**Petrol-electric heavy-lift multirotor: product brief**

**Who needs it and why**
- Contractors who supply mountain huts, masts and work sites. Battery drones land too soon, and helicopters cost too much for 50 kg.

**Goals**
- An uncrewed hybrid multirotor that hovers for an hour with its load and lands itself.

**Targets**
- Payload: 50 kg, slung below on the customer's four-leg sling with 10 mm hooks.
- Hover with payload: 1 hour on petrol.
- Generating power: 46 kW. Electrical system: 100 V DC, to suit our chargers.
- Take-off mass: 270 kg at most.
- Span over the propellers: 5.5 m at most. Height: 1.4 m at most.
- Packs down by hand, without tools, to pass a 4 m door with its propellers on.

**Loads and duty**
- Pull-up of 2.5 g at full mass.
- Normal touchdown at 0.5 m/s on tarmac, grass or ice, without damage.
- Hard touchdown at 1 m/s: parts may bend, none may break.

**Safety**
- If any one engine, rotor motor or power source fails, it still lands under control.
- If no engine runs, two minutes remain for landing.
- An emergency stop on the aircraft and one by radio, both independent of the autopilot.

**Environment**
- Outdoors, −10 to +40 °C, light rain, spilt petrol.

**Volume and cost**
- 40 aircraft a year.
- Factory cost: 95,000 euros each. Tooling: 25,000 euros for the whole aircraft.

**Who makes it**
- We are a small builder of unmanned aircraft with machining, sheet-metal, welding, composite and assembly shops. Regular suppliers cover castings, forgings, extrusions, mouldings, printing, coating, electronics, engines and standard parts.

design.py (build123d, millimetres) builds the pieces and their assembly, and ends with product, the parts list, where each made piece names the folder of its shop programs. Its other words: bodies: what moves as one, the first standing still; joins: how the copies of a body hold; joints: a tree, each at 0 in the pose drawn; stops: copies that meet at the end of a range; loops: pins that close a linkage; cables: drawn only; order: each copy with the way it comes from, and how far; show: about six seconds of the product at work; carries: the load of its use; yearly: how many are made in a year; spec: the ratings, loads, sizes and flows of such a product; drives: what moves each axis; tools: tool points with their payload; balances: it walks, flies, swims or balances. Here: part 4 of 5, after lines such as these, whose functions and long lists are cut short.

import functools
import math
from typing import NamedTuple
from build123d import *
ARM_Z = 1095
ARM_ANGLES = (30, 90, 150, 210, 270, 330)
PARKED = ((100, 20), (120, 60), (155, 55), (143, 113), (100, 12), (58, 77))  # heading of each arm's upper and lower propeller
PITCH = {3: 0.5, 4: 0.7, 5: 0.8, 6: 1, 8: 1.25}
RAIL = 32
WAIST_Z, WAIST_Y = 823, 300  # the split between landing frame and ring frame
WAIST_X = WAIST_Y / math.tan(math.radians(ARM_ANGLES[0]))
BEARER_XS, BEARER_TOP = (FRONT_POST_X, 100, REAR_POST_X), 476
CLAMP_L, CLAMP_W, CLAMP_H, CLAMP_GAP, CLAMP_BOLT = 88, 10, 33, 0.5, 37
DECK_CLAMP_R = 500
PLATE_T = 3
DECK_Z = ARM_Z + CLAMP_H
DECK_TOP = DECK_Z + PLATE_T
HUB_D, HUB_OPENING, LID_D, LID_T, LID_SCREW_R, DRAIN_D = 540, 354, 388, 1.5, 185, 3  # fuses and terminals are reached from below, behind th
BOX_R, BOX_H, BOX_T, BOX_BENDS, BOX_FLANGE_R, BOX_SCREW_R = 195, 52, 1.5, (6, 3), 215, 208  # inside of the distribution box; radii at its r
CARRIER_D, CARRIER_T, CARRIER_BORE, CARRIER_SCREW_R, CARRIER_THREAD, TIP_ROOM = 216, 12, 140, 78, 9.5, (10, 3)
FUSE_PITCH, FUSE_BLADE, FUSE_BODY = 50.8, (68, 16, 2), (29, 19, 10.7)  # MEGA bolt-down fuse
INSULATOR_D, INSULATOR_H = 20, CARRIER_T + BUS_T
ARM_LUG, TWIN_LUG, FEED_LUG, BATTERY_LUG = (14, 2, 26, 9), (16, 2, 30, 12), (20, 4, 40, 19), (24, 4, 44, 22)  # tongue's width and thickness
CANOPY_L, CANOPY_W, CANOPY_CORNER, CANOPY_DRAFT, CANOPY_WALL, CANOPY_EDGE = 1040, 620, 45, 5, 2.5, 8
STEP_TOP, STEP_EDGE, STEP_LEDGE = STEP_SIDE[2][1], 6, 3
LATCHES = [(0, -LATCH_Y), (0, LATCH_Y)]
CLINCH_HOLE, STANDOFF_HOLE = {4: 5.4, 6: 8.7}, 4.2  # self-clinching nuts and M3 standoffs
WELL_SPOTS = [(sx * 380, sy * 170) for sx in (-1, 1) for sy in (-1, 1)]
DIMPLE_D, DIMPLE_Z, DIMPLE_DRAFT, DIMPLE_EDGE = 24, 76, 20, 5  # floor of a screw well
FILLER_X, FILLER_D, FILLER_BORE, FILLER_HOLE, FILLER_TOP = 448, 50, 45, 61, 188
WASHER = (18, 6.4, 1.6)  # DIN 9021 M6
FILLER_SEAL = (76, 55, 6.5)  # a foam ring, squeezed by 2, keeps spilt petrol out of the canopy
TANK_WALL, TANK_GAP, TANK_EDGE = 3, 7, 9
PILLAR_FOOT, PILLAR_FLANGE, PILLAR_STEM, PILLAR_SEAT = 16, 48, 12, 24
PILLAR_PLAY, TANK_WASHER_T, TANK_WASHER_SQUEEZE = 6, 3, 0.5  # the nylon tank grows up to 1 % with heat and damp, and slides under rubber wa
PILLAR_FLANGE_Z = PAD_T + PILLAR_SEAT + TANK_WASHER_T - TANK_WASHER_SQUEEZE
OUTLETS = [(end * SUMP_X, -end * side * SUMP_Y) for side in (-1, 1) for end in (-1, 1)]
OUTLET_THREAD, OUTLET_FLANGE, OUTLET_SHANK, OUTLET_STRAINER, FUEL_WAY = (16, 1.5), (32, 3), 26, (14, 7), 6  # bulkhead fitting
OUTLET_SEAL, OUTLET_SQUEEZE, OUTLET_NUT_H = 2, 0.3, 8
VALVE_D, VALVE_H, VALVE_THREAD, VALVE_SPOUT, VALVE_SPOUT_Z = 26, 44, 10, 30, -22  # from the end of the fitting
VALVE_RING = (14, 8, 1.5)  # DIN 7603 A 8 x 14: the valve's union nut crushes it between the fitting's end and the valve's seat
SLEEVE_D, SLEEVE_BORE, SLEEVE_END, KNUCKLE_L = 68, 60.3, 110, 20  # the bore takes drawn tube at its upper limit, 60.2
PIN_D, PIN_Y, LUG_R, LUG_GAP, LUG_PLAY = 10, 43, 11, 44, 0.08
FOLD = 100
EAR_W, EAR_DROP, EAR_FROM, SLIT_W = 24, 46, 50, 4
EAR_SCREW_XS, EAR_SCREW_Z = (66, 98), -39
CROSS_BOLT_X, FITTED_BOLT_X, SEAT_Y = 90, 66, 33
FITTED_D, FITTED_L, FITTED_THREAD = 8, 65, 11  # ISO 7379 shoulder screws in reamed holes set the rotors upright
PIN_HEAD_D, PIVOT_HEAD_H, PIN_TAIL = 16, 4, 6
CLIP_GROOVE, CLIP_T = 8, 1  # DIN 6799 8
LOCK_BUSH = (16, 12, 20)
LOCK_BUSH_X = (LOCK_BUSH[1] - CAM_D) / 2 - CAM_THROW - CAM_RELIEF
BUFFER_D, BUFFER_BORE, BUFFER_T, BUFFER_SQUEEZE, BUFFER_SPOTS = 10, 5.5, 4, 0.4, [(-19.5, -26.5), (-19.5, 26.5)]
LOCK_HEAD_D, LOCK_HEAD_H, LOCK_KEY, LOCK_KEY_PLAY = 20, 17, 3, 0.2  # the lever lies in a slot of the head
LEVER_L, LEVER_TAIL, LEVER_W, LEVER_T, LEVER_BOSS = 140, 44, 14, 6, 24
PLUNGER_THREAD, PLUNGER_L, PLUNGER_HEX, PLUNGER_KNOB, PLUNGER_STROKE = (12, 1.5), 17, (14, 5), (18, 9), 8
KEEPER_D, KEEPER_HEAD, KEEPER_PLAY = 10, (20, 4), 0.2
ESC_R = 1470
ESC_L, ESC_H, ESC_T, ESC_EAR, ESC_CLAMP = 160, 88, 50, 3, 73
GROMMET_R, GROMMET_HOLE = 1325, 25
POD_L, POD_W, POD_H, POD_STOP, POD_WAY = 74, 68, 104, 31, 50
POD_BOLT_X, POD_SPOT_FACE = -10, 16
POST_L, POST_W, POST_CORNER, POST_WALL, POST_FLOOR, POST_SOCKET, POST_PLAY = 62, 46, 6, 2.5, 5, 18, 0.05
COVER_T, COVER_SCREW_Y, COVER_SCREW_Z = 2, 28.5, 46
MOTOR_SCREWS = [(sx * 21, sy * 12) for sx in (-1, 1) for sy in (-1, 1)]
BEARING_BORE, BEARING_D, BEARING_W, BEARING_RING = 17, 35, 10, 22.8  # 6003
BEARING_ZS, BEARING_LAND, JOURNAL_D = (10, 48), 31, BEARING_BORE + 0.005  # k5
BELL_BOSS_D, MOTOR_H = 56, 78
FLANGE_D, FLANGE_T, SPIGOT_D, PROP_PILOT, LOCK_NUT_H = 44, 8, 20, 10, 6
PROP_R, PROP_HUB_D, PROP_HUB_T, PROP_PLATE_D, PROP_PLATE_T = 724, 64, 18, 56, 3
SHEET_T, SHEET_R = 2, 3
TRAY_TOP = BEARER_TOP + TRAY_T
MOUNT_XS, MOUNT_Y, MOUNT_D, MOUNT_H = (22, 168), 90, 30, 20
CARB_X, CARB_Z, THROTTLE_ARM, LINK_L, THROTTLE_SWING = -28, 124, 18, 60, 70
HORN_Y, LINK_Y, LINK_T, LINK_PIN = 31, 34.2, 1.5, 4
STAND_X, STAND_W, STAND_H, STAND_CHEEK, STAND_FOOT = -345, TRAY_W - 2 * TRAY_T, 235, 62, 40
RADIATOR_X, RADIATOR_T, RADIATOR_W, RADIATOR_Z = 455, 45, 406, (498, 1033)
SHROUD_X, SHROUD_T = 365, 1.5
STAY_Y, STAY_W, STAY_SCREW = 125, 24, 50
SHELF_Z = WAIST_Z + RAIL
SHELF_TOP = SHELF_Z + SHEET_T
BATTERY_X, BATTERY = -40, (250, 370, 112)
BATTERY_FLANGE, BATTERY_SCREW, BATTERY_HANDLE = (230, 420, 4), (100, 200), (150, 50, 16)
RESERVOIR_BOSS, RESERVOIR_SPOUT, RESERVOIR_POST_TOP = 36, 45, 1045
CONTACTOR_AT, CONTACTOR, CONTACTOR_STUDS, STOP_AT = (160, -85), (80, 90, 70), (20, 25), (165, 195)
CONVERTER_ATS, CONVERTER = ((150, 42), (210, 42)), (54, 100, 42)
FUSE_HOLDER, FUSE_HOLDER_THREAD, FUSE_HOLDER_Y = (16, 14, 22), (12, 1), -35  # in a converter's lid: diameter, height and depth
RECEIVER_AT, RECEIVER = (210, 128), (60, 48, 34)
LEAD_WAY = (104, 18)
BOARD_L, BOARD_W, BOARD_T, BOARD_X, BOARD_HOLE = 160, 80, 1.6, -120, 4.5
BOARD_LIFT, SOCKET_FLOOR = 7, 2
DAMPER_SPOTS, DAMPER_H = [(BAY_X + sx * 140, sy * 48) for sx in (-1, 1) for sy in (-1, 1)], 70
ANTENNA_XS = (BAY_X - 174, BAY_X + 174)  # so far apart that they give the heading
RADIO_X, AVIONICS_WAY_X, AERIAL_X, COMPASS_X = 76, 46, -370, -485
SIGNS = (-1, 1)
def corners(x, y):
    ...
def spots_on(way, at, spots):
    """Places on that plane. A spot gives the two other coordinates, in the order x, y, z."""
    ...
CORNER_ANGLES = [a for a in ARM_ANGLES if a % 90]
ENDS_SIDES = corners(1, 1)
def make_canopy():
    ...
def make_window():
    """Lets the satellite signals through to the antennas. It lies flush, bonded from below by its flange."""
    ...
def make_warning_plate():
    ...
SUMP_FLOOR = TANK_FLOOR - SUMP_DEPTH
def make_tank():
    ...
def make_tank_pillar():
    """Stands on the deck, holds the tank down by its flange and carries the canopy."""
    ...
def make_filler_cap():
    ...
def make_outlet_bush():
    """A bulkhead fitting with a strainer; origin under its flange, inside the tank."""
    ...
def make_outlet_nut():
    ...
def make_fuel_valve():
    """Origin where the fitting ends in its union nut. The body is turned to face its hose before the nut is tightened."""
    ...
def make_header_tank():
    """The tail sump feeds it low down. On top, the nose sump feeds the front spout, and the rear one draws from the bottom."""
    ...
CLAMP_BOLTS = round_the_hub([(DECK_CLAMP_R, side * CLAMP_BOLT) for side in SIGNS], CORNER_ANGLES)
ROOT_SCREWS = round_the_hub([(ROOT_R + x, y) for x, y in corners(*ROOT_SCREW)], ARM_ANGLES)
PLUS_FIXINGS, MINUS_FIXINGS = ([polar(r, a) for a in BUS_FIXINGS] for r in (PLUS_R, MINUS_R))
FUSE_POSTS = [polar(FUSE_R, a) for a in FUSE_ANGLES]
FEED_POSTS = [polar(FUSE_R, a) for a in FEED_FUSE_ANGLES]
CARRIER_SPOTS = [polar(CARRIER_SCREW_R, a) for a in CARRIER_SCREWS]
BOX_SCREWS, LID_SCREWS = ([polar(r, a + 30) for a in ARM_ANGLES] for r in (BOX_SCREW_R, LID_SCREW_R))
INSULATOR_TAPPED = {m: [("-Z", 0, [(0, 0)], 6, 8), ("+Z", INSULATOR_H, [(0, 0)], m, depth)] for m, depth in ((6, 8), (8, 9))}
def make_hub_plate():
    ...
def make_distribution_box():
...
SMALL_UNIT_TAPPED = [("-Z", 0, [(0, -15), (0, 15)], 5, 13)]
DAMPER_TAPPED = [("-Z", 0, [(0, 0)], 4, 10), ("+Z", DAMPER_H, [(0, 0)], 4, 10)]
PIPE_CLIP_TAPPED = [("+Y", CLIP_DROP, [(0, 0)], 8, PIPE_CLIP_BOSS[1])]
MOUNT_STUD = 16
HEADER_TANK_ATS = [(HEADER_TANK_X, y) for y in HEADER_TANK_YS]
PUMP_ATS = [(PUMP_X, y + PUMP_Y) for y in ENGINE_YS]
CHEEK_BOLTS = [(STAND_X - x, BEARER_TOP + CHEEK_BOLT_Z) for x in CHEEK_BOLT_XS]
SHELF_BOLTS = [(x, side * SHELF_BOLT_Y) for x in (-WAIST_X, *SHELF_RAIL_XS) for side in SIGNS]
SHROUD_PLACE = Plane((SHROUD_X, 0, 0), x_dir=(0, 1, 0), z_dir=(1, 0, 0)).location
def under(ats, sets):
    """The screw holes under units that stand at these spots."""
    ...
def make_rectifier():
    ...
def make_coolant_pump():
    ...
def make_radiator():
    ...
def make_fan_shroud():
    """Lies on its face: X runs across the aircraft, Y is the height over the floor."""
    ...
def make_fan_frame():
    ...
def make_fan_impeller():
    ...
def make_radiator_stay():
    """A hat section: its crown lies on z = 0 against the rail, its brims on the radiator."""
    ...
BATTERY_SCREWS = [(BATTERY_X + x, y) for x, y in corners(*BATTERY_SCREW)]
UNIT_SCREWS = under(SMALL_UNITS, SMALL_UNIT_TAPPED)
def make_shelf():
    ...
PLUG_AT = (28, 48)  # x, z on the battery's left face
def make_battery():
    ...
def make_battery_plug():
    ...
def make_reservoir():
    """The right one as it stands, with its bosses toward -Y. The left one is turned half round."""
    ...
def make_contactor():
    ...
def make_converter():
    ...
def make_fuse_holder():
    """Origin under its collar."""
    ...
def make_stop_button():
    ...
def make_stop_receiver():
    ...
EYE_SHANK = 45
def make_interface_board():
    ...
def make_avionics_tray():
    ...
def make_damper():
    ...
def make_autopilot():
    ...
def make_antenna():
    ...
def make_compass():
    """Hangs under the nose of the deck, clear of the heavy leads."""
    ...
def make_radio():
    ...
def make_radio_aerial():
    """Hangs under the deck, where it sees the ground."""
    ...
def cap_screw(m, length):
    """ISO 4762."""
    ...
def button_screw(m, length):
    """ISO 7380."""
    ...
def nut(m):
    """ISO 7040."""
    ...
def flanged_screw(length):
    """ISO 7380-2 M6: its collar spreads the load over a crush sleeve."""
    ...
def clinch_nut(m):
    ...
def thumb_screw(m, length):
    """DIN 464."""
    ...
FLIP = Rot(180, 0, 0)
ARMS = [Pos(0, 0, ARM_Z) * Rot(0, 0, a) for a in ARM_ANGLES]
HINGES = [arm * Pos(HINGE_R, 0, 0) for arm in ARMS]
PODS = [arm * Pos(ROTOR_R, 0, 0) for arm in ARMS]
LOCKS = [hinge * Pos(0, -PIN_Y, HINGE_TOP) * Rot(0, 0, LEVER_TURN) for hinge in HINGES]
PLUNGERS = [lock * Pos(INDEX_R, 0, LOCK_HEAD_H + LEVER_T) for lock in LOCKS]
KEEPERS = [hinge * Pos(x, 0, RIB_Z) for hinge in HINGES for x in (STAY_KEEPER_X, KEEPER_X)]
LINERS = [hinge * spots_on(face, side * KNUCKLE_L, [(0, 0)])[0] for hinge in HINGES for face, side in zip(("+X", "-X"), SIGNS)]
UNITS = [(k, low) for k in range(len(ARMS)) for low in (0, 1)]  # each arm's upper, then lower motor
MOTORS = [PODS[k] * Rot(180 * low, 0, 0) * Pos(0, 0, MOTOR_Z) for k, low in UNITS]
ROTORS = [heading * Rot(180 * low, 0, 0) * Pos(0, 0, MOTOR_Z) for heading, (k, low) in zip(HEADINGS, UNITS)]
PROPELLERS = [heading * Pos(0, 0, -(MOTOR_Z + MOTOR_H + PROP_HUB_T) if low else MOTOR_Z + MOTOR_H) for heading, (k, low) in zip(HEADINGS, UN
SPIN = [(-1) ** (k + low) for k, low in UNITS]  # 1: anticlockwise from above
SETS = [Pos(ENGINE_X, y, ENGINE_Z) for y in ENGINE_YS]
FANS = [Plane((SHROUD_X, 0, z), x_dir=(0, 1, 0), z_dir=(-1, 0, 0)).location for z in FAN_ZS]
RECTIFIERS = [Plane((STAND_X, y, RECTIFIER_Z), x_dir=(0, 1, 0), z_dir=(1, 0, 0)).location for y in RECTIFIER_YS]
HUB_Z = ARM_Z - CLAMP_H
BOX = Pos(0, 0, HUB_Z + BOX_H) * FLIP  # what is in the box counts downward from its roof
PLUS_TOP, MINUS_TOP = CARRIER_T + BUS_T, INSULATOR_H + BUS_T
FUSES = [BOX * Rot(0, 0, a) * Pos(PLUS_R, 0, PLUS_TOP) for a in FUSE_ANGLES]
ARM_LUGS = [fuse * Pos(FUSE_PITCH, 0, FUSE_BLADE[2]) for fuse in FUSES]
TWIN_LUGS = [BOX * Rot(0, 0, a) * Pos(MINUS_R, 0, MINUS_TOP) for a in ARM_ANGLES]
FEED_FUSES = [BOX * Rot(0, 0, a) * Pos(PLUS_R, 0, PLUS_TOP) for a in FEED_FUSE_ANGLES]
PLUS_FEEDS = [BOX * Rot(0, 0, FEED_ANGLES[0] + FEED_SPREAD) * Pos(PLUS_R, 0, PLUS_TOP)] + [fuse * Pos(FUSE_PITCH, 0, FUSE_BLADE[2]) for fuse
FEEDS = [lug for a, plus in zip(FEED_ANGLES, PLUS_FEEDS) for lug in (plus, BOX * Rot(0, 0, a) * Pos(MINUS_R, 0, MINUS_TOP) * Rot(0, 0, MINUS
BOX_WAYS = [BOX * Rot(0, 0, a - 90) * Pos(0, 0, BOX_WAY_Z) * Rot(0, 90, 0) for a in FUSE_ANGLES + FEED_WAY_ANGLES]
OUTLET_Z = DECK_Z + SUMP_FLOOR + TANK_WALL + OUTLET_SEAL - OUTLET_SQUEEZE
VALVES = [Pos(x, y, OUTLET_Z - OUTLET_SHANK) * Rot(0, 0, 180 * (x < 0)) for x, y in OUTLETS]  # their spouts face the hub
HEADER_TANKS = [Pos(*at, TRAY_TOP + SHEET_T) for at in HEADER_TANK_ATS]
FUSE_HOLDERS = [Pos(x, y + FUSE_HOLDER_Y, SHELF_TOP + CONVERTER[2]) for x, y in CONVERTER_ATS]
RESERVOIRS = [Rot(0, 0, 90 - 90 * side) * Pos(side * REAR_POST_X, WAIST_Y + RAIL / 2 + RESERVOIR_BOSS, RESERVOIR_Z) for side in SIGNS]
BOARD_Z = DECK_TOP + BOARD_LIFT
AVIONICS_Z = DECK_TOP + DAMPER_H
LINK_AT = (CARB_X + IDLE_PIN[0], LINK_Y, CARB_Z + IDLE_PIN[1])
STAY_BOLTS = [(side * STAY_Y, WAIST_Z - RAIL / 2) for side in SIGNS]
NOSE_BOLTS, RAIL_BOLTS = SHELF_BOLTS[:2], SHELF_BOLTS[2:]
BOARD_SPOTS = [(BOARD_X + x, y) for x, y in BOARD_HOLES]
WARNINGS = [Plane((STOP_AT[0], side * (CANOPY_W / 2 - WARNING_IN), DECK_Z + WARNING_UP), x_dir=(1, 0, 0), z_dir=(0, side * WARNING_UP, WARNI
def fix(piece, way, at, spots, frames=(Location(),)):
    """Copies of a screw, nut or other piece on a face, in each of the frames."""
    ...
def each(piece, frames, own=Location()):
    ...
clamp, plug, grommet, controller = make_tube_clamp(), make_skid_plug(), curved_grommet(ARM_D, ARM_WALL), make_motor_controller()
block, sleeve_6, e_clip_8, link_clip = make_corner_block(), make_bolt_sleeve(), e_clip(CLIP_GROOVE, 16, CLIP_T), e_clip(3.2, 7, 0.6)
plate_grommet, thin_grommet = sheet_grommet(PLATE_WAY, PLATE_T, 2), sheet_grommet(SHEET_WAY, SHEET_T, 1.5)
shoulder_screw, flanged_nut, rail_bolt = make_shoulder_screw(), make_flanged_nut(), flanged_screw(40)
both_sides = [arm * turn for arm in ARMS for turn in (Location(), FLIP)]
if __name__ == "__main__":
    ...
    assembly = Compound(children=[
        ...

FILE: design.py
        *fix(nut(5), "+Y", SHEET_T - STAND_W / 2, CHEEK_BOLTS) + fix(nut(5), "-Y", STAND_W / 2 - SHEET_T, CHEEK_BOLTS),  # Cheek nut
        *each(make_rectifier(), RECTIFIERS),  # Rectifier
        *fix(button_screw(5, 12), "-Z", -SHEET_T, RECTIFIER_TAPPED[0][2], RECTIFIERS),  # Rectifier screw
        *each(make_header_tank(), HEADER_TANKS),  # Header tank
        *fix(button_screw(5, 16), "-Z", BEARER_TOP, under(HEADER_TANK_ATS, SMALL_UNIT_TAPPED)),  # Header tank screw
        *fix(make_coolant_pump(), "+Z", TRAY_TOP, PUMP_ATS),  # Coolant pump
        *fix(button_screw(5, 12), "-Z", BEARER_TOP, under(PUMP_ATS, PUMP_TAPPED)),  # Pump screw
        Location() * make_radiator(),  # Radiator-1
        *fix(cap_screw(6, 16), "-Z", BEARER_TOP, RADIATOR_FEET),  # Radiator screw
        SHROUD_PLACE * make_fan_shroud(),  # Fan shroud-1
        *fix(button_screw(5, 12), "-Y", -RADIATOR_W / 2 - SHROUD_T, SHROUD_SCREWS) + fix(button_screw(5, 12), "+Y", RADIATOR_W / 2 + SHROUD_T, SHROUD_SCREWS),  # Shroud screw
        *each(make_fan_frame(), FANS),  # Fan frame
        *each(make_fan_impeller(), FANS, Pos(0, 0, 0.05)),  # Fan impeller
        *fix(button_screw(5, 12), "-Z", -SHROUD_T, FAN_SCREWS, FANS),  # Fan screw
        *each(make_radiator_stay(), [Plane((WAIST_X - RAIL / 2, side * STAY_Y, WAIST_Z), x_dir=(0, 0, -1), z_dir=(-1, 0, 0)).location for side in SIGNS]),  # Radiator stay
        *fix(button_screw(5, 12), "+X", RADIATOR_X + SHEET_T, STAY_SCREWS),  # Stay screw
        *fix(flanged_screw(45), "+X", WAIST_X + RAIL / 2, STAY_BOLTS),  # Stay bolt
        *fix(nut(6), "-X", WAIST_X - RAIL / 2 - SHEET_T, STAY_BOLTS),  # Stay nut

        Pos(0, 0, SHELF_Z) * make_shelf(),  # Shelf-1
        *fix(rail_bolt, "-Z", WAIST_Z, RAIL_BOLTS),  # Shelf bolt
        *fix(clinch_nut(6), "+Z", SHELF_TOP, SHELF_BOLTS),  # Shelf nut
        Pos(BATTERY_X, 0, SHELF_TOP) * make_battery(),  # Battery-1
        Pos(BATTERY_X + PLUG_AT[0], -BATTERY[1] / 2, SHELF_TOP + PLUG_AT[1]) * make_battery_plug(),  # Battery plug-1
        *fix(clinch_nut(6), "-Z", SHELF_Z, BATTERY_SCREWS),  # Battery nut
        *fix(thumb_screw(6, 10), "+Z", SHELF_TOP + BATTERY_FLANGE[2], BATTERY_SCREWS),  # Battery screw
        *fix(thin_grommet, "+Z", SHELF_Z, [LEAD_WAY]) + fix(thin_grommet, "+Z", AVIONICS_Z, [(side * AVIONICS_WAY_X, 0) for side in SIGNS]),  # Sheet grommet
        *each(make_reservoir(), RESERVOIRS),  # Reservoir
        *fix(rail_bolt, "-Y", -RESERVOIR_BOSS - RAIL, RESERVOIR_TAPPED[0][2], RESERVOIRS),  # Reservoir bolt
        Pos(*CONTACTOR_AT, SHELF_TOP) * make_contactor(),  # Contactor-1
        Pos(*STOP_AT, SHELF_TOP) * make_stop_button(),  # Stop button-1
        Pos(*RECEIVER_AT, SHELF_TOP) * make_stop_receiver(),  # Stop receiver-1

        *fix(make_converter(), "+Z", SHELF_TOP, CONVERTER_ATS),  # Converter
        *each(make_fuse_holder(), FUSE_HOLDERS),  # Fuse holder
        *fix(button_screw(5, 12), "-Z", SHELF_Z, UNIT_SCREWS),  # Unit screw

        *each(clamp, [Pos(0, 0, ARM_Z) * Rot(0, 0, a) * Pos(DECK_CLAMP_R, 0, 0) * turn for turn in (Location(), FLIP) for a in CORNER_ANGLES] + [side * Pos(ESC_R + end * ESC_CLAMP, 0, 0) * Rot(-90, 0, 0) for side in both_sides for end in SIGNS]),  # Tube clamp
        Pos(0, 0, HUB_Z - PLATE_T) * make_hub_plate(),  # Hub plate-1
        Pos(0, 0, DECK_Z) * make_deck(),  # Deck-1
        *fix(cap_screw(5, 80), "+Z", DECK_TOP, CLAMP_BOLTS),  # Deck bolt
        *fix(nut(5), "-Z", HUB_Z, CLAMP_BOLTS),  # Deck nut
        *fix(button_screw(8, 16), "-Z", HUB_Z - PLATE_T, ROOT_SCREWS) + fix(button_screw(8, 16), "+Z", DECK_TOP, ROOT_SCREWS),  # Root screw
        Pos(0, 0, DECK_Z) * plate_grommet,  # Plate grommet-1
        BOX * make_distribution_box(),  # Distribution box-1
        *fix(button_screw(4, 6), "-Z", BOX_H - BOX_T, BOX_SCREWS, [BOX]),  # Box screw
        *each(curved_grommet(2 * (BOX_R + BOX_T), BOX_T), BOX_WAYS),  # Box grommet
        BOX * make_busbar_carrier(),  # Busbar carrier-1
        *fix(button_screw(4, 10), "-Z", -BOX_T, CARRIER_SPOTS, [BOX]),  # Carrier screw
        *fix(standoff_insulator(6), "+Z", 0, FUSE_POSTS + MINUS_FIXINGS, [BOX]),  # Insulator
        *fix(standoff_insulator(8), "+Z", 0, FEED_POSTS, [BOX]),  # Feed insulator
        *fix(button_screw(6, 8), "-Z", -BOX_T, FUSE_POSTS + MINUS_FIXINGS + FEED_POSTS, [BOX]),  # Insulator screw
        BOX * Pos(0, 0, CARRIER_T) * make_plus_busbar(),  # Plus busbar-1
        BOX * Pos(0, 0, INSULATOR_H) * make_minus_busbar(),  # Minus busbar-1
        *fix(cap_screw(4, 16), "+Z", PLUS_TOP, PLUS_FIXINGS, [BOX]),  # Busbar screw
        *fix(cap_screw(6, 14), "+Z", MINUS_TOP, MINUS_FIXINGS, [BOX]),  # Minus bar screw
        *each(bolted_fuse(6), FUSES),  # Arm fuse
        *each(bolted_fuse(8), FEED_FUSES),  # Feed fuse
        *each(cable_lug(6, *ARM_LUG), ARM_LUGS),  # Arm lug
        *each(cable_lug(6, *TWIN_LUG), TWIN_LUGS),  # Twin lug
        *each(cap_screw(6, 10), FUSES + ARM_LUGS + TWIN_LUGS, Pos(0, 0, ARM_LUG[1])),  # Terminal screw
        *each(cable_lug(8, *BATTERY_LUG), FEEDS[:2]),  # Battery lug
        *each(cable_lug(8, *FEED_LUG), FEEDS[2:]),  # Feed lug
        *each(cap_screw(8, 12), FEED_FUSES, Pos(0, 0, FUSE_BLADE[2])) + each(cap_screw(8, 12), FEEDS[:2] + FEEDS[3::2], Pos(0, 0, FEED_LUG[1])),  # Feed screw
        *each(cap_screw(8, 14), PLUS_FEEDS[1:], Pos(0, 0, FEED_LUG[1])),  # Feed fuse screw
        *fix(clinch_nut(4), "+Z", HUB_Z, LID_SCREWS),  # Lid nut
        Pos(0, 0, HUB_Z - PLATE_T - LID_T) * make_box_lid(),  # Box lid-1
        *fix(button_screw(4, 8), "-Z", HUB_Z - PLATE_T - LID_T, LID_SCREWS),  # Lid screw

        *fix(clinch_nut(4), "-Z", DECK_Z, LATCHES),  # Clinch nut
        *fix(ring_of(STANDOFF_HOLE, 3, PLATE_T + BOARD_LIFT), "+Z", DECK_Z, BOARD_SPOTS),  # Board standoff
        Pos(BOARD_X, 0, BOARD_Z) * make_interface_board(),  # Interface board-1
        *fix(cap_screw(3, 8), "+Z", BOARD_Z + BOARD_T, BOARD_SPOTS),  # Board screw
        Pos(RADIO_X, 0, DECK_TOP) * make_radio(),  # Radio-1
        Pos(AERIAL_X, 0, DECK_Z) * FLIP * make_radio_aerial(),  # Radio aerial-1
        Pos(COMPASS_X, 0, DECK_Z) * FLIP * make_compass(),  # Compass-1
        *fix(make_damper(), "+Z", DECK_TOP, DAMPER_SPOTS),  # Damper
        *fix(button_screw(4, 10), "-Z", DECK_Z, DAMPER_SPOTS) + fix(button_screw(4, 10), "+Z", AVIONICS_Z + SHEET_T, DAMPER_SPOTS),  # Damper screw
        Pos(0, 0, AVIONICS_Z) * make_avionics_tray(),  # Avionics tray-1
        Pos(0, 0, AVIONICS_Z + SHEET_T) * make_autopilot(),  # Autopilot-1
        *fix(make_antenna(), "+Z", AVIONICS_Z + SHEET_T, [(x, 0) for x in ANTENNA_XS]),  # Antenna
        Pos(0, 0, DECK_TOP) * make_tank_pad(),  # Tank pad-1
        Pos(0, 0, DECK_Z) * make_tank(),  # Tank-1
        *fix(ring_of(OUTLET_FLANGE[0], OUTLET_THREAD[0], OUTLET_SEAL), "-Z", OUTLET_Z, OUTLETS),  # Outlet seal
        *fix(make_outlet_bush(), "+Z", OUTLET_Z, OUTLETS),  # Outlet bush
        *fix(make_outlet_nut(), "-Z", DECK_Z + SUMP_FLOOR, OUTLETS),  # Outlet nut
        *each(ring_of(*VALVE_RING), VALVES, FLIP),  # Valve sealing ring
        *each(make_fuel_valve(), VALVES),  # Fuel valve
        Pos(FILLER_X, 0, DECK_Z + STEP_TOP - TANK_GAP) * ring_of(*FILLER_SEAL),  # Filler seal-1
        *fix(ring_of(PILLAR_FLANGE, PILLAR_FOOT + 1, TANK_WASHER_T), "-Z", DECK_TOP + PILLAR_FLANGE_Z, WELL_SPOTS),  # Tank washer
        *fix(make_tank_pillar(), "+Z", DECK_TOP, WELL_SPOTS),  # Tank pillar
        *fix(cap_screw(6, 16), "-Z", DECK_Z, WELL_SPOTS),  # Pillar screw
        Pos(0, 0, DECK_Z) * make_canopy(),  # Canopy-1
        Pos(0, 0, DECK_Z) * make_window(),  # Window-1
        *each(make_warning_plate(), WARNINGS),  # Warning plate
        *fix(ring_of(*WASHER), "+Z", DECK_Z + DIMPLE_Z + CANOPY_WALL, WELL_SPOTS),  # Canopy washer
        *fix(button_screw(6, 16), "+Z", DECK_Z + DIMPLE_Z + CANOPY_WALL + WASHER[2], WELL_SPOTS),  # Canopy screw
        *fix(thumb_screw(4, 8), "+Z", DECK_TOP + CANOPY_WALL, LATCHES),  # Thumb screw
        Pos(FILLER_X, 0, DECK_Z + STEP_TOP + 1) * make_filler_cap(),  # Filler cap-1

        *each(make_inner_hinge_half(), HINGES),  # Inner hinge half
        *each(make_outer_hinge_half(), HINGES),  # Outer hinge half
        *fix(cap_screw(5, 25), "+Y", EAR_W / 2, [(way * x, EAR_SCREW_Z) for way in SIGNS for x in EAR_SCREW_XS], HINGES),  # Ear screw
        *fix(cap_screw(6, 75), "+Y", SEAT_Y, [(way * CROSS_BOLT_X, 0) for way in SIGNS], HINGES),  # Hinge bolt
        *fix(nut(6), "-Y", -SEAT_Y, [(way * CROSS_BOLT_X, 0) for way in SIGNS], HINGES),  # Hinge nut
        *fix(shoulder_screw, "+Y", SEAT_Y, [(way * FITTED_BOLT_X, 0) for way in SIGNS], HINGES),  # Fitted bolt
        *fix(flanged_nut, "-Y", -SEAT_Y, [(way * FITTED_BOLT_X, 0) for way in SIGNS], HINGES),  # Fitted nut
        *each(make_knuckle_liner(), LINERS),  # Knuckle liner
        *fix(make_buffer(), "-X", BUFFER_T - BUFFER_SQUEEZE, BUFFER_SPOTS, HINGES),  # Buffer
        *each(make_lock_bush(), [hinge * Pos(LOCK_BUSH_X, -PIN_Y, z) for hinge in HINGES for z in (-LUG_TOP, LUG_TOP - LOCK_BUSH[2])]),  # Lock bush
        *each(make_hinge_bush(), HINGES, Pos(0, PIN_Y, 0)),  # Hinge bush
        *each(make_pivot_pin(), HINGES, Pos(0, PIN_Y, HINGE_TOP)),  # Pivot pin
        *each(e_clip_8, HINGES, Pos(0, PIN_Y, -HINGE_TOP - 0.22 - CLIP_T) * Rot(0, 0, -90)),  # Pivot clip
        *each(make_lock_pin(), LOCKS),  # Lock pin
        *each(make_lock_lever(), LOCKS, Pos(0, 0, LOCK_HEAD_H)),  # Lock lever
        *each(button_screw(5, 12), LOCKS, Pos(0, 0, LOCK_HEAD_H + LEVER_T)),  # Lever screw
        *each(make_plunger_body(), PLUNGERS),  # Plunger body
        *each(make_plunger_pin(), PLUNGERS),  # Plunger pin
        *each(make_keeper(), KEEPERS),  # Keeper
        *each(button_screw(5, 30), KEEPERS, Pos(0, 0, KEEPER_H + KEEPER_HEAD[1])),  # Keeper screw

        *each(make_arm_tube(), ARMS, Pos(ARM_FROM, 0, 0)),  # Arm tube
        *each(grommet, both_sides, Pos(GROMMET_R, 0, 0)),  # Grommet
        *each(controller, both_sides, Pos(ESC_R, CLAMP_H, 0) * Rot(-90, 0, 0)),  # Motor controller
        *fix(cap_screw(5, 80), "+Y", CLAMP_H + ESC_EAR, [(ESC_R + x, z) for x, z in corners(ESC_CLAMP, CLAMP_BOLT)], ARMS),  # Controller bolt
        *fix(nut(5), "-Y", -CLAMP_H - ESC_EAR, [(ESC_R + x, z) for x, z in corners(ESC_CLAMP, CLAMP_BOLT)], ARMS),  # Controller nut
        *each(make_pod_block(), PODS),  # Pod block
        *fix(make_pod_sleeve(), "-X", -POD_L / 2, [(0, 0)], PODS),  # Pod sleeve
        *fix(shoulder_screw, "+Y", SEAT_Y, [(POD_BOLT_X, 0)], PODS),  # Pod bolt
        *fix(flanged_nut, "-Y", -SEAT_Y, [(POD_BOLT_X, 0)], PODS),  # Pod nut
        *fix(make_pod_cover(), "+X", POD_L / 2, [(0, 0)], PODS),  # Pod cover
        *fix(button_screw(3, 8), "+X", POD_L / 2 + COVER_T, COVER_SCREWS, PODS),  # Cover screw
        *fix(cap_screw(5, 65), "+Y", POD_W / 2, POST_SCREWS, PODS),  # Post screw

        *each(make_motor_post(), MOTORS),  # Motor post
        *fix(cap_screw(6, 16), "-Z", -POST_FLOOR, MOTOR_SCREWS, MOTORS),  # Motor screw
        *each(make_motor_base(), MOTORS),  # Motor base
        *each(make_stator(), MOTORS),  # Stator
        *each(make_bearing_outer_ring(), [motor * Pos(0, 0, z) for motor in MOTORS for z in BEARING_ZS]),  # Bearing outer ring
        *each(make_bearing_inner_ring(), [rotor * Pos(0, 0, z) for rotor in ROTORS for z in BEARING_ZS]),  # Bearing inner ring
        *each(make_circlip(), MOTORS, Pos(0, 0, BEARING_TOP)),  # Circlip
        *each(make_bearing_spacer(), ROTORS, Pos(0, 0, BEARING_ZS[0] + BEARING_W)),  # Bearing spacer
        *each(make_motor_shaft(), ROTORS),  # Motor shaft
        *each(make_lock_nut(), ROTORS, Pos(0, 0, BEARING_ZS[0] - LOCK_NUT_H)),  # Lock nut
        *each(make_motor_bell(), ROTORS),  # Motor bell
        *each(make_magnet_ring(), ROTORS),  # Magnet ring
        *each(make_right_hand_propeller(), [place for place, spin in zip(PROPELLERS, SPIN) if spin > 0]),  # Right-hand propeller
        *each(make_left_hand_propeller(), [place for place, spin in zip(PROPELLERS, SPIN) if spin < 0]),  # Left-hand propeller
        *each(make_propeller_plate(), ROTORS, Pos(0, 0, MOTOR_H + PROP_HUB_T)),  # Propeller plate
        *fix(button_screw(6, 35), "+Z", MOTOR_H + PROP_HUB_T + PROP_PLATE_T, PROP_SCREWS, ROTORS),  # Propeller screw
    ])


# ---------------------------------------------------------------- the product
X, Y, Z = Vector(1, 0, 0), Vector(0, 1, 0), Vector(0, 0, 1)
SIX, TWO = range(len(ARMS)), range(len(SETS))
LEGS = ["Front left leg-1", "Front right leg-1", "Rear left leg-1", "Rear right leg-1"]
PIPES = ["Exhaust bellows-1", "Short tailpipe-1"]  # what follows each silencer
ALU, STRONG_ALU, SHEET_ALU = "aluminium 6061-T6", "aluminium 7075-T6", "aluminium 5052-H32"
FRAME_BLACK, ANODISED_BLACK, MOTOR_GREY = "#26282b paint", "#1c1d1f anodised aluminium", "#85878c anodised aluminium"


def one(piece, k=0):
    """The name of a piece's copy, counted from 0."""
    return f"{piece}-{k + 1}"


def some(piece, count, k=0):
    """The k-th run of so many copies."""
    return [one(piece, k * count + i) for i in range(count)]


def point(frame, *xyz):
    return [round(v, 3) for v in (frame * Pos(*xyz)).position]


def way(frame, *xyz):
    return [round(v, 5) for v in (frame * Pos(*xyz)).position - frame.position]


def made(material, finish, *names):
    return {name: {"folder": name.lower().replace(" ", "_").replace("-", "_"), "material": material, "finish": finish} for name in names}


def bought(what, material, finish, grams, tapped=(), threads=(), **more):
    threads = list(threads) + [{"male": False, "d": m, "pitch": PITCH[m], "from": point(place, 0, 0, 0), "to": point(place, 0, 0, -depth)} for face, at, spots, m, depth in tapped for place in spots_on(face, at, spots)]
    return {"bought": what, "material": material, "finish": finish, "grams": grams, **({"threads": threads} if threads else {}), **more}


def thread(male, d, pitch, z0, z1, y=0):
    return {"male": male, "d": d, "pitch": pitch, "from": [0, y, z0], "to": [0, y, z1]}


def standard(what, *names):
    return {name: {"bought": what} for name in names}


def put(copies, come_from=None, travel=None, **more):
    step = {"put": [copies] if isinstance(copies, str) else list(copies), **more}
    return step if come_from is None else {**step, "from": [round(v, 5) for v in Vector(come_from).normalized()], "travel": travel}


def group(name, steps):
    return {"group": name, "steps": steps}


ENGINE = "liquid-cooled two-stroke twin engine with its motor-generator, 23 kW, 100 V, and ignition"
CARBURETTOR = "diaphragm carburettor 28 mm with servo lug"
SERVO = "servo 40 x 20, 24 V 10 W, 1.5 N m, with horn"
FAN = "axial fan 250 mm with brushless motor and guard, 24 V 450 W"
PLUNGER = "spring-loaded index plunger 8 mm, M12x1.5, with knob"
SHOULDER_SCREW = bought("shoulder screw ISO 7379 8 x 65, M6", "steel", "blackened steel", 32, threads=[thread(True, 6, PITCH[6], -FITTED_L - FITTED_THREAD, -FITTED_L)])
FLANGED_NUT = bought("flanged nylon-insert nut DIN 6926 M6", "steel", "zinc steel", 4, threads=[thread(False, 6, PITCH[6], 0, 7.3)])
RAIL_BOLT = bought("flanged button head screw ISO 7380-2 M6x40", "steel", "blackened steel", 10, threads=[thread(True, 6, PITCH[6], -40, 0)])

pieces = {
    **made(ALU, FRAME_BLACK, "Skid", "Front left leg", "Front right leg", "Rear left leg", "Rear right leg", "Side rail", "Front cross tube", "Rear cross tube", "Front gusset", "Rear gusset", "Tie-down tab", "Clip tab", "Bearer", "Post"),
    **made(ALU, FRAME_BLACK, "Corner block", "Long rail", "Nose rail", "End rail", "Radiator rail", "Shelf rail", "Reservoir post", "Spoke", "Root block", "Ring tube", "Corner strut", "Side strut", "Bolt sleeve", "Eye sleeve"),
    **made(ALU, ANODISED_BLACK, "Tube clamp", "Hub plate", "Deck", "Pod block", "Pod sleeve", "Pod cover", "Motor post", "Propeller plate"),
    **made(STRONG_ALU, ANODISED_BLACK, "Inner hinge half", "Outer hinge half", "Lock lever", "Keeper", "Arm tube"),
    **made(ALU, MOTOR_GREY, "Motor base", "Motor bell"),
    **made(ALU, "aluminium", "Tank pillar", "Bearing spacer"),
    **made(SHEET_ALU, "aluminium", "Plant tray", "Left engine bracket", "Right engine bracket", "Rectifier stand", "Avionics tray", "Distribution box"),
    **made(SHEET_ALU, FRAME_BLACK, "Fan shroud", "Radiator stay", "Shelf"),
    **made("stainless steel 304", "stainless steel", "Heat shield", "Throttle link", "Long tailpipe", "Short tailpipe"),
    **made("stainless steel 420", "stainless steel", "Pivot pin", "Lock pin", "Motor shaft"),
    **made("copper", "tin", "Plus busbar", "Minus busbar"),
    **made("phenolic laminate", "#6b4226 plastic", "Busbar carrier"),
    **made("ASA", "white paint", "Canopy"),
    **made("PA12", "black plastic", "Window", "Knuckle liner"),
    **made("PC V0", "clear", "Box lid"),
    **made("PA6", "#e8e6dc plastic", "Tank"),
    **made("foam", "black foam", "Tank pad"),
    **made("FR4", "green", "Interface board"),
    "Stator": bought("frameless outrunner motor 142 x 26, 36 slots, 42 poles, 100 V, 20 N m, 5 kW", "electrical steel M270-35A", "copper", 1150),
    "Magnet ring": bought("frameless outrunner motor 142 x 26, 36 slots, 42 poles, 100 V, 20 N m, 5 kW", "steel", "steel", 420),
    "Lock nut": bought("self-locking bearing nut M17x1", "steel", "zinc steel", 14, threads=[thread(False, BEARING_BORE, 1, 0, LOCK_NUT_H)]),
    "Circlip": bought("internal circlip DIN 472 35 x 1.5", "spring steel", "blackened steel", 3.5, flexible=True),
    # The rotors hover at 25 to 27 turns a second, and pass their arm's twisting mode, 28 to 37 Hz, in hard manoeuvres. So each propeller and
    # each bell with its magnets is balanced to ISO 21940 G6.3, a twentieth of a gram at a tip: 8 N m in resonance, under 1 MPa in tube and weld
    "Right-hand propeller": bought("balanced carbon propeller 57 x 20 inch, anticlockwise", "carbon fibre", "#8e9198 paint", 520),
    "Left-hand propeller": bought("balanced carbon propeller 57 x 20 inch, clockwise", "carbon fibre", "#8e9198 paint", 520),
    "Motor controller": bought("potted motor controller 100 V 120 A with sealed terminals, PWM input and CAN", "aluminium", "#b4b6b8 anodised aluminium", 620),
    "Grommet": bought("open grommet 25 x 22", "rubber", "black rubber", 2),
    "Box grommet": bought("grommet 25 x 22 with a sealing skin", "rubber NBR", "black rubber", 2),
    "Plate grommet": bought("open grommet 44 x 40 for 3 mm plate", "rubber", "black rubber", 4),
    "Sheet grommet": bought("open grommet 25 x 22 for 2 mm sheet", "rubber NBR", "black rubber", 2),
    "Tank washer": bought("rubber washer 48 x 17 x 3", "rubber NBR", "black rubber", 6),
    "Plunger body": bought(PLUNGER, "stainless steel 303", "stainless steel", 14, threads=[thread(True, *PLUNGER_THREAD, -PLUNGER_L, 0)]),
    "Plunger pin": bought(PLUNGER, "stainless steel 303", "black plastic", 14),
    "Buffer": bought("polyurethane ring buffer 10 x 5.5 x 4, 90 Shore A", "TPU", "black rubber", 0.3),
    "Lock bush": bought("cast bronze bush 12 x 16 x 20", "phosphor bronze", "bronze", 15),
    "Hinge bush": bought("sintered bronze bush 10 x 14 x 40", "sintered bronze", "bronze", 20),
    "Skid plug": bought("rubber end plug for tube 40 x 2.5", "rubber EPDM", "black rubber", 12),
    "Post plug": bought("rubber end plug for tube 32 x 32 x 2", "rubber EPDM", "black rubber", 6),
    "Skid pad": bought("moulded rubber pad 80 x 50 x 58, 40 Shore A, hollowed for a 40 mm tube", "rubber EPDM", "black rubber", 250),
    "Warning plate": bought("printed aluminium plate 220 x 38 x 0.5: ROTORS TURNING, STOP BY RADIO ONLY", "aluminium", "#f2c010 paint", 11),
    "Outlet bush": bought("bulkhead fitting M16x1.5 with strainer and flat end face", "brass", "brass", 62, threads=[thread(True, *OUTLET_THREAD, -OUTLET_SHANK, 0)]),
    "Outlet seal": bought("flat seal 32 x 16 x 2", "rubber FKM", "black rubber", 2),
    "Outlet nut": bought("flanged back nut M16x1.5", "brass", "brass", 20, threads=[thread(False, *OUTLET_THREAD, 0, OUTLET_NUT_H)]),
    "Valve sealing ring": bought("sealing ring DIN 7603 A 8 x 14 x 1.5", "copper", "copper", 1.4),
    "Header tank": bought("fuel header tank 0.3 l with two inlets, filter and drain", "aluminium", "#2a2b2e anodised aluminium", 140, SMALL_UNIT_TAPPED),
    "Filler seal": bought("closed-cell nitrile foam ring 76 x 55 x 6.5", "foam", "black foam", 2),
    "Canopy washer": bought("large washer DIN 9021 M6", "stainless steel 304", "stainless steel", 3),
    "Payload eye": bought("swivel eye bolt M8 x 45 with a 20 mm eye, at least 126 kg in every direction", "steel", "blackened steel", 70, threads=[thread(True, 8, 1.25, -EYE_SHANK, 0)]),
    "Engine": bought(ENGINE, "aluminium", "#c4c4c0 paint", 11500, ENGINE_TAPPED),
    "Generator rotor": bought(ENGINE, "steel", "#c4c4c0 paint", 3200),
    "Carburettor": bought(CARBURETTOR, "aluminium", "aluminium", 260, CARB_TAPPED),
    "Throttle lever": bought(CARBURETTOR, "steel", "zinc steel", 10),
    "Servo": bought(SERVO, "aluminium", "black paint", 75),
    "Servo horn": bought(SERVO, "aluminium", "aluminium", 4),
    "Air filter": bought("air filter box with clip, 36 mm neck", "PA6-GF30", "black plastic", 180),
    "Silencer": bought("two-stroke silencer 80 x 290 in a 5 mm microporous jacket, with header and outlet elbow", "stainless steel 304", "blackened steel", 1130, SILENCER_TAPPED),
    "Exhaust coupler": bought("exhaust band clip 30 x 40 with two draw bolts", "stainless steel 304", "stainless steel", 80),
    "Exhaust bellows": bought("lined exhaust bellows 30 x 200 with plain cuffs", "stainless steel 304", "stainless steel", 170),
    "Tailpipe clip": bought("all-metal pipe clip 30 x 20 with a wire-mesh cushion and a self-locking M8 nut", "stainless steel 304", "stainless steel", 50, PIPE_CLIP_TAPPED),
    "Rubber mount": bought("silicone rubber mount 30 x 20 with two M8 studs", "silicone", "black rubber", 42, threads=[thread(True, 8, 1.25, -MOUNT_STUD, 0), thread(True, 8, 1.25, MOUNT_H + MOUNT_STUD, MOUNT_H)]),
    "Rectifier": bought("liquid-cooled active rectifier and generator controller 100 V 260 A for coolant to 90 C, with 300 A fuse and normally open output contactor", "aluminium", "#3a3c40 anodised aluminium", 2000, RECTIFIER_TAPPED),
    "Coolant pump": bought("coolant pump 24 V 40 W", "PPS-GF40", "black plastic", 350, PUMP_TAPPED),
    "Radiator": bought("brazed radiator 406 x 535 x 45, two circuits", "aluminium", "#1e1f21 paint", 3000, RADIATOR_TAPPED),
    "Fan frame": bought(FAN, "PA6-GF30", "black plastic", 950, FAN_TAPPED),
    "Fan impeller": bought(FAN, "PA6-GF30", "black plastic", 180),
    "Reservoir": bought("coolant expansion tank 0.4 l with pressure cap and sight glass", "aluminium", "aluminium", 180, RESERVOIR_TAPPED),
    "Battery": bought("cased lithium battery 24S 88.8 V 22 Ah, 25 C, with 600 A fuse, protection, manager and thermistor", "PC-ABS V0", "black plastic", 11000),
    "Battery plug": bought("keyed battery plug 100 V 600 A with signal pins, the main disconnect", "PA6-GF30 V0", "#f0a020 plastic", 170),
    "Contactor": bought("sealed normally open contactor 100 V 600 A with precharge and minus link, coil 24 V with economiser, 4 W holding", "PBT-GF30 V0", "black plastic", 650, SMALL_UNIT_TAPPED),
    "Converter": bought("DC converter 100 V to 24 V 800 W", "aluminium", "#2a2b2e anodised aluminium", 480, SMALL_UNIT_TAPPED, [thread(False, *FUSE_HOLDER_THREAD, CONVERTER[2], CONVERTER[2] - FUSE_HOLDER[2] - 2, FUSE_HOLDER_Y)]),
    "Fuse holder": bought("screw-in fuse holder M12x1 with a 5 A fuse 5 x 20", "PA6-GF30 V0", "black plastic", 8, threads=[thread(True, *FUSE_HOLDER_THREAD, -FUSE_HOLDER[2], 0)]),
    "Stop button": bought("latching stop button in a box, two normally closed poles, 24 V 6 A", "PC", "#b02018 plastic", 140, SMALL_UNIT_TAPPED),
    "Stop receiver": bought("two-channel radio stop receiver 868 MHz, each channel with its own supply and a relay of 6 A that drops out to stop, 24 V 1 W", "PC", "black plastic", 90, SMALL_UNIT_TAPPED),
    "Arm fuse": bought("MEGA bolt-down fuse 120 V 125 A", "copper", "grey plastic", 13),
    "Insulator": bought("standoff insulator 20 x 20, M6 at both ends", "bakelite", "#8a2a1c plastic", 14, INSULATOR_TAPPED[6]),
    "Feed fuse": bought("MEGA bolt-down fuse 120 V 300 A", "copper", "grey plastic", 13),
    "Feed insulator": bought("standoff insulator 20 x 20, M6 and M8", "bakelite", "#8a2a1c plastic", 15, INSULATOR_TAPPED[8]),
    "Arm lug": bought("crimp lug 16 mm2 M6", "copper", "tin", 8),
    "Twin lug": bought("crimp lug 35 mm2 M6", "copper", "tin", 16),
    "Battery lug": bought("crimp lug 95 mm2 M8", "copper", "tin", 52),
    "Feed lug": bought("crimp lug 70 mm2 M8", "copper", "tin", 38),
    "Autopilot": bought("autopilot with three inertial units, barometer, two supply inputs and twelve PWM outputs, 5 V 4 W", "aluminium", "#d86a1c anodised aluminium", 110),
    "Antenna": bought("RTK satellite receiver with helical antenna, 5 V 0.5 W", "PC", "black plastic", 50),
    "Compass": bought("three-axis compass with CAN, 5 V 0.2 W", "PC", "black plastic", 20),
    "Radio": bought("command and telemetry radio, 24 V 8 W", "aluminium", "#2a2b2e anodised aluminium", 120),
    "Radio aerial": bought("stub aerial 2.4 GHz on a flat foot", "PC", "black plastic", 25),
    "Damper": bought("damped pillar M4 x 70", "aluminium", "black paint", 12, DAMPER_TAPPED),
    "Fuel valve": bought("normally closed fuel valve with level sender and flat-seat union nut M16x1.5, 24 V 5 W", "brass", "brass", 110, threads=[thread(False, *OUTLET_THREAD, VALVE_THREAD, -VALVE_RING[2])]),
    "Filler cap": bought("vented expanding fuel cap for a 45 mm neck", "rubber NBR", "#f06010 plastic", 60),
    "Thumb screw": bought("knurled thumb screw DIN 464 M4x8", "steel", "blackened steel", 8, threads=[thread(True, 4, 0.7, -8, 0)]),
    "Battery screw": bought("knurled thumb screw DIN 464 M6x10 with locking patch", "steel", "blackened steel", 28, threads=[thread(True, 6, PITCH[6], -10, 0)]),
    **dict.fromkeys(("Tray bolt", "Shelf bolt", "Reservoir bolt"), RAIL_BOLT),
    **dict.fromkeys(("Fitted bolt", "Pod bolt"), SHOULDER_SCREW),
    **dict.fromkeys(("Fitted nut", "Pod nut", "Tie nut"), FLANGED_NUT),
    "Stay bolt": bought("flanged button head screw ISO 7380-2 M6x45", "steel", "blackened steel", 11, threads=[thread(True, 6, PITCH[6], -45, 0)]),
    # Loose nuts have nylon inserts. Screws in tapped holes and clinch nuts are set with threadlocker
    **standard("BEARING 6003", "Bearing outer ring", "Bearing inner ring"),  # sealed, with C3 clearance
    **standard("ISO4762 M8x75", "Waist bolt"),
    **standard("ISO4762 M8x14", "Feed fuse screw"),
    **standard("ISO4762 M8x12", "Feed screw"),
    **standard("ISO4762 M6x75", "Hinge bolt", "Tie bolt"),
    **standard("ISO4762 M6x16", "Motor screw", "Exhaust screw", "Stand bolt", "Radiator screw", "Pillar screw"),
    **standard("ISO4762 M6x14", "Minus bar screw"),
    **standard("ISO4762 M6x10", "Terminal screw"),
    **standard("ISO4762 M5x65", "Post screw"),
    **standard("ISO4762 M5x25", "Ear screw"),
    **standard("ISO4762 M5x16", "Carburettor screw"),
    **standard("ISO4762 M4x16", "Busbar screw"),
    **standard("ISO4762 M3x8", "Board screw"),
    **standard("ISO7380 M8x20", "Left bracket screw", "Right bracket screw"),
    **standard("ISO7380 M8x16", "Root screw", "Clip bolt"),
    **standard("ISO7380 M6x35", "Propeller screw"),
    **standard("ISO7380 M6x16", "Canopy screw"),
    **standard("ISO7380 M6x8", "Insulator screw"),
    **standard("ISO4762 M5x80", "Deck bolt", "Controller bolt"),
    **standard("ISO7380 M5x30", "Keeper screw"),
    **standard("ISO7380 M5x16", "Header tank screw"),
    **standard("ISO7380 M5x12", "Rectifier screw", "Pump screw", "Shroud screw", "Fan screw", "Stay screw", "Unit screw", "Lever screw", "Cheek bolt"),
    **standard("ISO7380 M5x8", "Shield screw"),
    **standard("ISO7380 M4x6", "Box screw"),
    **standard("ISO7380 M4x8", "Lid screw"),
    **standard("ISO7380 M4x10", "Servo screw", "Damper screw", "Carrier screw"),
    **standard("ISO7380 M3x8", "Cover screw"),
    **standard("ISO7040 M8", "Waist nut", "Eye nut", "Upper mount nut", "Lower mount nut"),

    **standard("ISO7040 M6", "Stand nut", "Stay nut", "Hinge nut"),
    **standard("ISO7040 M5", "Deck nut", "Controller nut", "Cheek nut"),
    **standard("DIN6799 8", "Pivot clip"),
    **standard("DIN6799 3.2", "Link clip"),
    **standard("CLINCH M6", "Tray nut", "Battery nut", "Shelf nut"),
    **standard("CLINCH M4", "Clinch nut", "Lid nut"),
    **standard("STANDOFF M3x10", "Board standoff"),
}


def propeller(m):
    return one("Right-hand propeller" if SPIN[m] > 0 else "Left-hand propeller", m // 2)


def rotor_name(m):
    return f"{('upper', 'lower')[m % 2]} rotor {m // 2 + 1}"


def arm_clamps(k, side):
    return [one("Tube clamp", 2 * len(CORNER_ANGLES) + 4 * k + 2 * side + end) for end in (0, 1)]


SQUARE = [(ARM_ANGLES[k] + 90 - PARKED[k][low]) % 180 for k, low in UNITS]  # turns each propeller square to its arm, for folding
PIN_OUT, LEVER_OPEN = SLEEVE_D + 2 * PIN_TAIL, -180
bodies, joints, joins, drives, stops, loops = {"frame": ["Skid-1"]}, [], [], [], [], []

# Both frames are TIG-welded in jigs, drilled and coated.
for i, (end, side) in enumerate(ENDS_SIDES):
    s, name = i % 2, ("Front", "Rear")[i // 2]
    cross, knee, low, high = f"{name} cross tube-1", one(f"{name} gusset", s), one("Corner block", i), one("Corner block", i + 4)
    strut = CORNER_ANGLES.index(round(math.degrees(math.atan2(side * WAIST_Y, end * WAIST_X))) % 360)
    pairs = [(LEGS[i], other) for other in (one("Skid", s), one("Side rail", s), cross, knee, low)] + [(knee, cross)]
    pairs += [(low, one("Long rail", s)), (low, "Nose rail-1" if end < 0 else "Radiator rail-1"), (high, one("Long rail", s + 2)), (high, "Nose rail-2" if end < 0 else "End rail-1")]
    pairs += [(one("Corner strut", strut), high), (one("Corner strut", strut), one("Spoke", ARM_ANGLES.index(CORNER_ANGLES[strut])))]
    pairs += [(one("Post", i), one("Long rail", s)), (one("Post", i), one("Bearer", i // 2 * 2)), (one("Shelf rail", i // 2), one("Long rail", s + 2))]
    joins += [[*pair, "weld"] for pair in pairs]
for s, side in enumerate(SIGNS):
    pairs = [(one("Bearer", i), one("Side rail", s)) for i in range(len(BEARER_XS))] + [(one("Tie-down tab", s), LEGS[s])]
    pairs += [(one("Side strut", s), one("Long rail", s + 2)), (one("Side strut", s), one("Spoke", ARM_ANGLES.index(side * 90 % 360))), (one("Reservoir post", s), one("Long rail", s + 2))]
    joins += [[*pair, "weld"] for pair in pairs] + [[one("Skid plug", s + end), one("Skid", s), "press"] for end in (0, 2)] + [[one("Post plug", s), one("Reservoir post", s), "press"]]
joins += [[one("Skid pad", i), one("Skid", i % 2), "glue"] for i in range(len(LEGS))]
SLEEVED = [*some("Bearer", 3), "Radiator rail-1", "Nose rail-1", *some("Long rail", 2), "Nose rail-2", *some("Long rail", 2, 1), *some("Shelf rail", 2), *some("Reservoir post", 2)]
for piece, rails in (("Bolt sleeve", SLEEVED), ("Eye sleeve", ["Bearer-1", "Bearer-3"])):
    joins += [[name, rail, "weld"] for i, rail in enumerate(rails) for name in some(piece, 2, i)]
joins += [[one("Ring tube", k), one("Spoke", (k + i) % 6), "weld"] for k in SIX for i in (0, 1)] + [[one("Root block", k), one("Spoke", k), "weld"] for k in SIX]
joins += [[one("Tube clamp", i + half), one("Spoke", ARM_ANGLES.index(a)), "clamp"] for i, a in enumerate(CORNER_ANGLES) for half in (0, len(CORNER_ANGLES))]
for sheet, names in (
    ("Deck-1", some("Clinch nut", 2) + some("Board standoff", 6) + ["Plate grommet-1"]),
    ("Hub plate-1", some("Lid nut", 6)),
    ("Distribution box-1", some("Box grommet", len(BOX_WAYS))),
    ("Plant tray-1", some("Tray nut", 6)),
    ("Shelf-1", some("Battery nut", 4) + some("Shelf nut", 6) + ["Sheet grommet-1"]),
    ("Avionics tray-1", ["Sheet grommet-2", "Sheet grommet-3"]),
):
    joins += [[name, sheet, "press"] for name in names]  # the nuts are clinched, and the grommets sprung in
joins += [[name, "Avionics tray-1", "glue"] for name in ("Autopilot-1", *some("Antenna", 2))] + [[name, "Deck-1", "glue"] for name in ("Radio-1", "Radio aerial-1", "Compass-1")]  # foam tape
joins += [["Tank pad-1", "Deck-1", "glue"], ["Window-1", "Canopy-1", "glue"], *([name, "Canopy-1", "glue"] for name in some("Warning plate", 2)), ["Filler seal-1", "Tank-1", "glue"], ["Clip tab-1", "Post-4", "weld"], ["Tailpipe clip-1", "Long tailpipe-1", "clamp"]]
joins += [["Exhaust coupler-3", pipe, "clamp"] for pipe in ("Exhaust bellows-1", "Long tailpipe-1")]
joins += [["Filler cap-1", "Tank-1", "press"], ["Battery plug-1", "Battery-1", "press"]]  # a turn of the cap swells its plug, and the battery plug latches

for k in SIX:
    arm, lock, fold, pull, catch = (f"{word} {k + 1}" for word in ("arm", "lock", "fold", "lock pin", "plunger"))
    inner, outer = one("Inner hinge half", k), one("Outer hinge half", k)
    bodies[arm] = [one(piece, k) for piece in ("Arm tube", "Outer hinge half", "Hinge bush", "Pod block", "Pod sleeve", "Pod bolt", "Pod nut", "Pod cover")]
    bodies[arm] += [one(piece, 2 * k + 1) for piece in ("Hinge bolt", "Hinge nut", "Fitted bolt", "Fitted nut", "Knuckle liner", "Keeper", "Keeper screw")]
    bodies[arm] += [name for piece in ("Lock bush", "Buffer", "Grommet", "Motor controller", "Motor post", "Motor base", "Stator", "Circlip") for name in some(piece, 2, k)]
    bodies[arm] += [name for piece in ("Controller bolt", "Controller nut", "Cover screw", "Post screw", "Bearing outer ring") for name in some(piece, 4, k)]
    bodies[arm] += some("Motor screw", 8, k) + some("Ear screw", 2, 2 * k + 1) + arm_clamps(k, 0) + arm_clamps(k, 1)
    bodies[lock] = [one(piece, k) for piece in ("Lock pin", "Lock lever", "Lever screw", "Plunger body")]
    bodies[catch] = [one("Plunger pin", k)]
    across = {rotor_name(m): SQUARE[m] for m, (j, low) in enumerate(UNITS) if j in (k, (k + 1) % 6)}
    opened = {catch: PLUNGER_STROKE, f"{pull}.turn": LEVER_OPEN}
    joints += [
        {"name": pull, "type": "turn-slide", "on": "frame", "moves": lock, "at": point(LOCKS[k], 0, 0, 0), "axis": Z, "range": {"turn": [LEVER_OPEN, 0], "slide": [0, PIN_OUT]},
         "after": opened, "comes_out": True, "holds_by": [one("Plunger pin", k), outer]},
        {"name": catch, "type": "slide", "on": lock, "moves": catch, "at": point(PLUNGERS[k], 0, 0, 0), "axis": Z, "range": [0, PLUNGER_STROKE], "holds_by": [one("Plunger body", k), one("Plunger pin", k)]},
        {"name": fold, "type": "hinge", "on": "frame", "moves": arm, "at": point(HINGES[k], 0, PIN_Y, 0), "axis": Z, "range": [0, FOLD], "after": {**opened, f"{pull}.slide": PIN_OUT, **across}},
    ]
    stops += [{"joint": fold, "at": at, "between": [outer, inner]} for at in (0, FOLD)]
    stops += [{"joint": f"{pull}.slide", "at": 0, "between": [one("Lock pin", k), inner]}, {"joint": f"{pull}.turn", "at": 0, "between": [one("Lock lever", k), one("Keeper", 2 * k + 1)]}]
    joins += [[inner, one("Spoke", k), "clamp"], [outer, one("Arm tube", k), "clamp"], *([name, half, "glue"] for name, half in zip(some("Knuckle liner", 2, k), (inner, outer)))]
    joins += [[name, outer, "press"] for name in (one("Hinge bush", k), *some("Lock bush", 2, k), *some("Buffer", 2, k))]
    joins += [[one(piece, k), one("Arm tube", k), "glue"] for piece in ("Pod block", "Pod sleeve")] + [[name, one("Arm tube", k), "clamp"] for name in arm_clamps(k, 0) + arm_clamps(k, 1)]
    joins += [[name, one("Arm tube", k), "press"] for name in some("Grommet", 2, k)]

for m, (k, low) in enumerate(UNITS):
    name = rotor_name(m)
    bodies[name] = [one(piece, m) for piece in ("Motor shaft", "Bearing spacer", "Lock nut", "Motor bell", "Magnet ring", "Propeller plate")] + [propeller(m)] + some("Bearing inner ring", 2, m) + some("Propeller screw", 4, m)
    joints.append({"name": name, "type": "hinge", "on": f"arm {k + 1}", "moves": name, "at": point(MOTORS[m], 0, 0, BEARING_TOP), "axis": Z})
    drives.append({"joint": name, "by": [one("Stator", m), one("Magnet ring", m)], "rated": 20, "peak": 40, "speed": 15000})
    joins += [[one("Stator", m), one("Motor base", m), "glue"], [one("Magnet ring", m), one("Motor bell", m), "glue"], [one("Motor bell", m), one("Motor shaft", m), "press"]]
    joins.append([one("Circlip", m), one("Motor base", m), "snap"])
    joins += [[ring, one("Motor base", m), how] for ring, how in zip(some("Bearing outer ring", 2, m), ("glue", "press"))] + [[ring, one("Motor shaft", m), "press"] for ring in some("Bearing inner ring", 2, m)]

for i in TWO:
    crank, servo, throttle, link, fan = (f"{word} {i + 1}" for word in ("crankshaft", "servo", "throttle", "link", "fan"))
    bodies |= {crank: [one("Generator rotor", i)], servo: [one("Servo horn", i), one("Link clip", 2 * i + 1)], throttle: [one("Throttle lever", i), one("Link clip", 2 * i)], link: [one("Throttle link", i)], fan: [one("Fan impeller", i)]}
    joints += [
        {"name": crank, "type": "hinge", "on": "frame", "moves": crank, "at": point(SETS[i], 0, 0, 0), "axis": X},
        {"name": servo, "type": "hinge", "on": "frame", "moves": servo, "at": point(SETS[i], CARB_X, HORN_Y, CARB_Z + LINK_L), "axis": Y, "range": [0, THROTTLE_SWING]},
        {"name": link, "type": "hinge", "on": servo, "moves": link, "at": point(SETS[i] * Pos(0, 0, LINK_L), *LINK_AT), "axis": Y},
        {"name": throttle, "type": "hinge", "on": "frame", "moves": throttle, "at": point(SETS[i], CARB_X, HORN_Y, CARB_Z), "axis": Y},
        {"name": fan, "type": "hinge", "on": "frame", "moves": fan, "at": point(FANS[i], 0, 0, 20), "axis": -X},
    ]
    loops.append({"between": [link, throttle], "at": point(SETS[i], *LINK_AT), "axis": Y})
    drives += [
        # The engine's load is the generator on its own crankshaft; the power goes on by cable
        {"joint": crank, "by": [one("Engine", i), one("Generator rotor", i)], "rated": 35, "peak": 41, "speed": 42000},
        {"joint": servo, "by": [one("Servo", i), one("Servo horn", i)], "rated": 1.5, "peak": 2, "speed": 350},
        {"joint": fan, "by": [one("Fan frame", i), one("Fan impeller", i)], "rated": 0.8, "peak": 1.1, "speed": 27000},
    ]
    joins += [[one("Air filter", i), one("Carburettor", i), "clamp"], *([one("Exhaust coupler", i), pipe, "clamp"] for pipe in (one("Silencer", i), PIPES[i]))]


SLEEVES = some("Bolt sleeve", 2 * len(SLEEVED))


def axis_of(member):
    return (member.b - member.a).normalized()
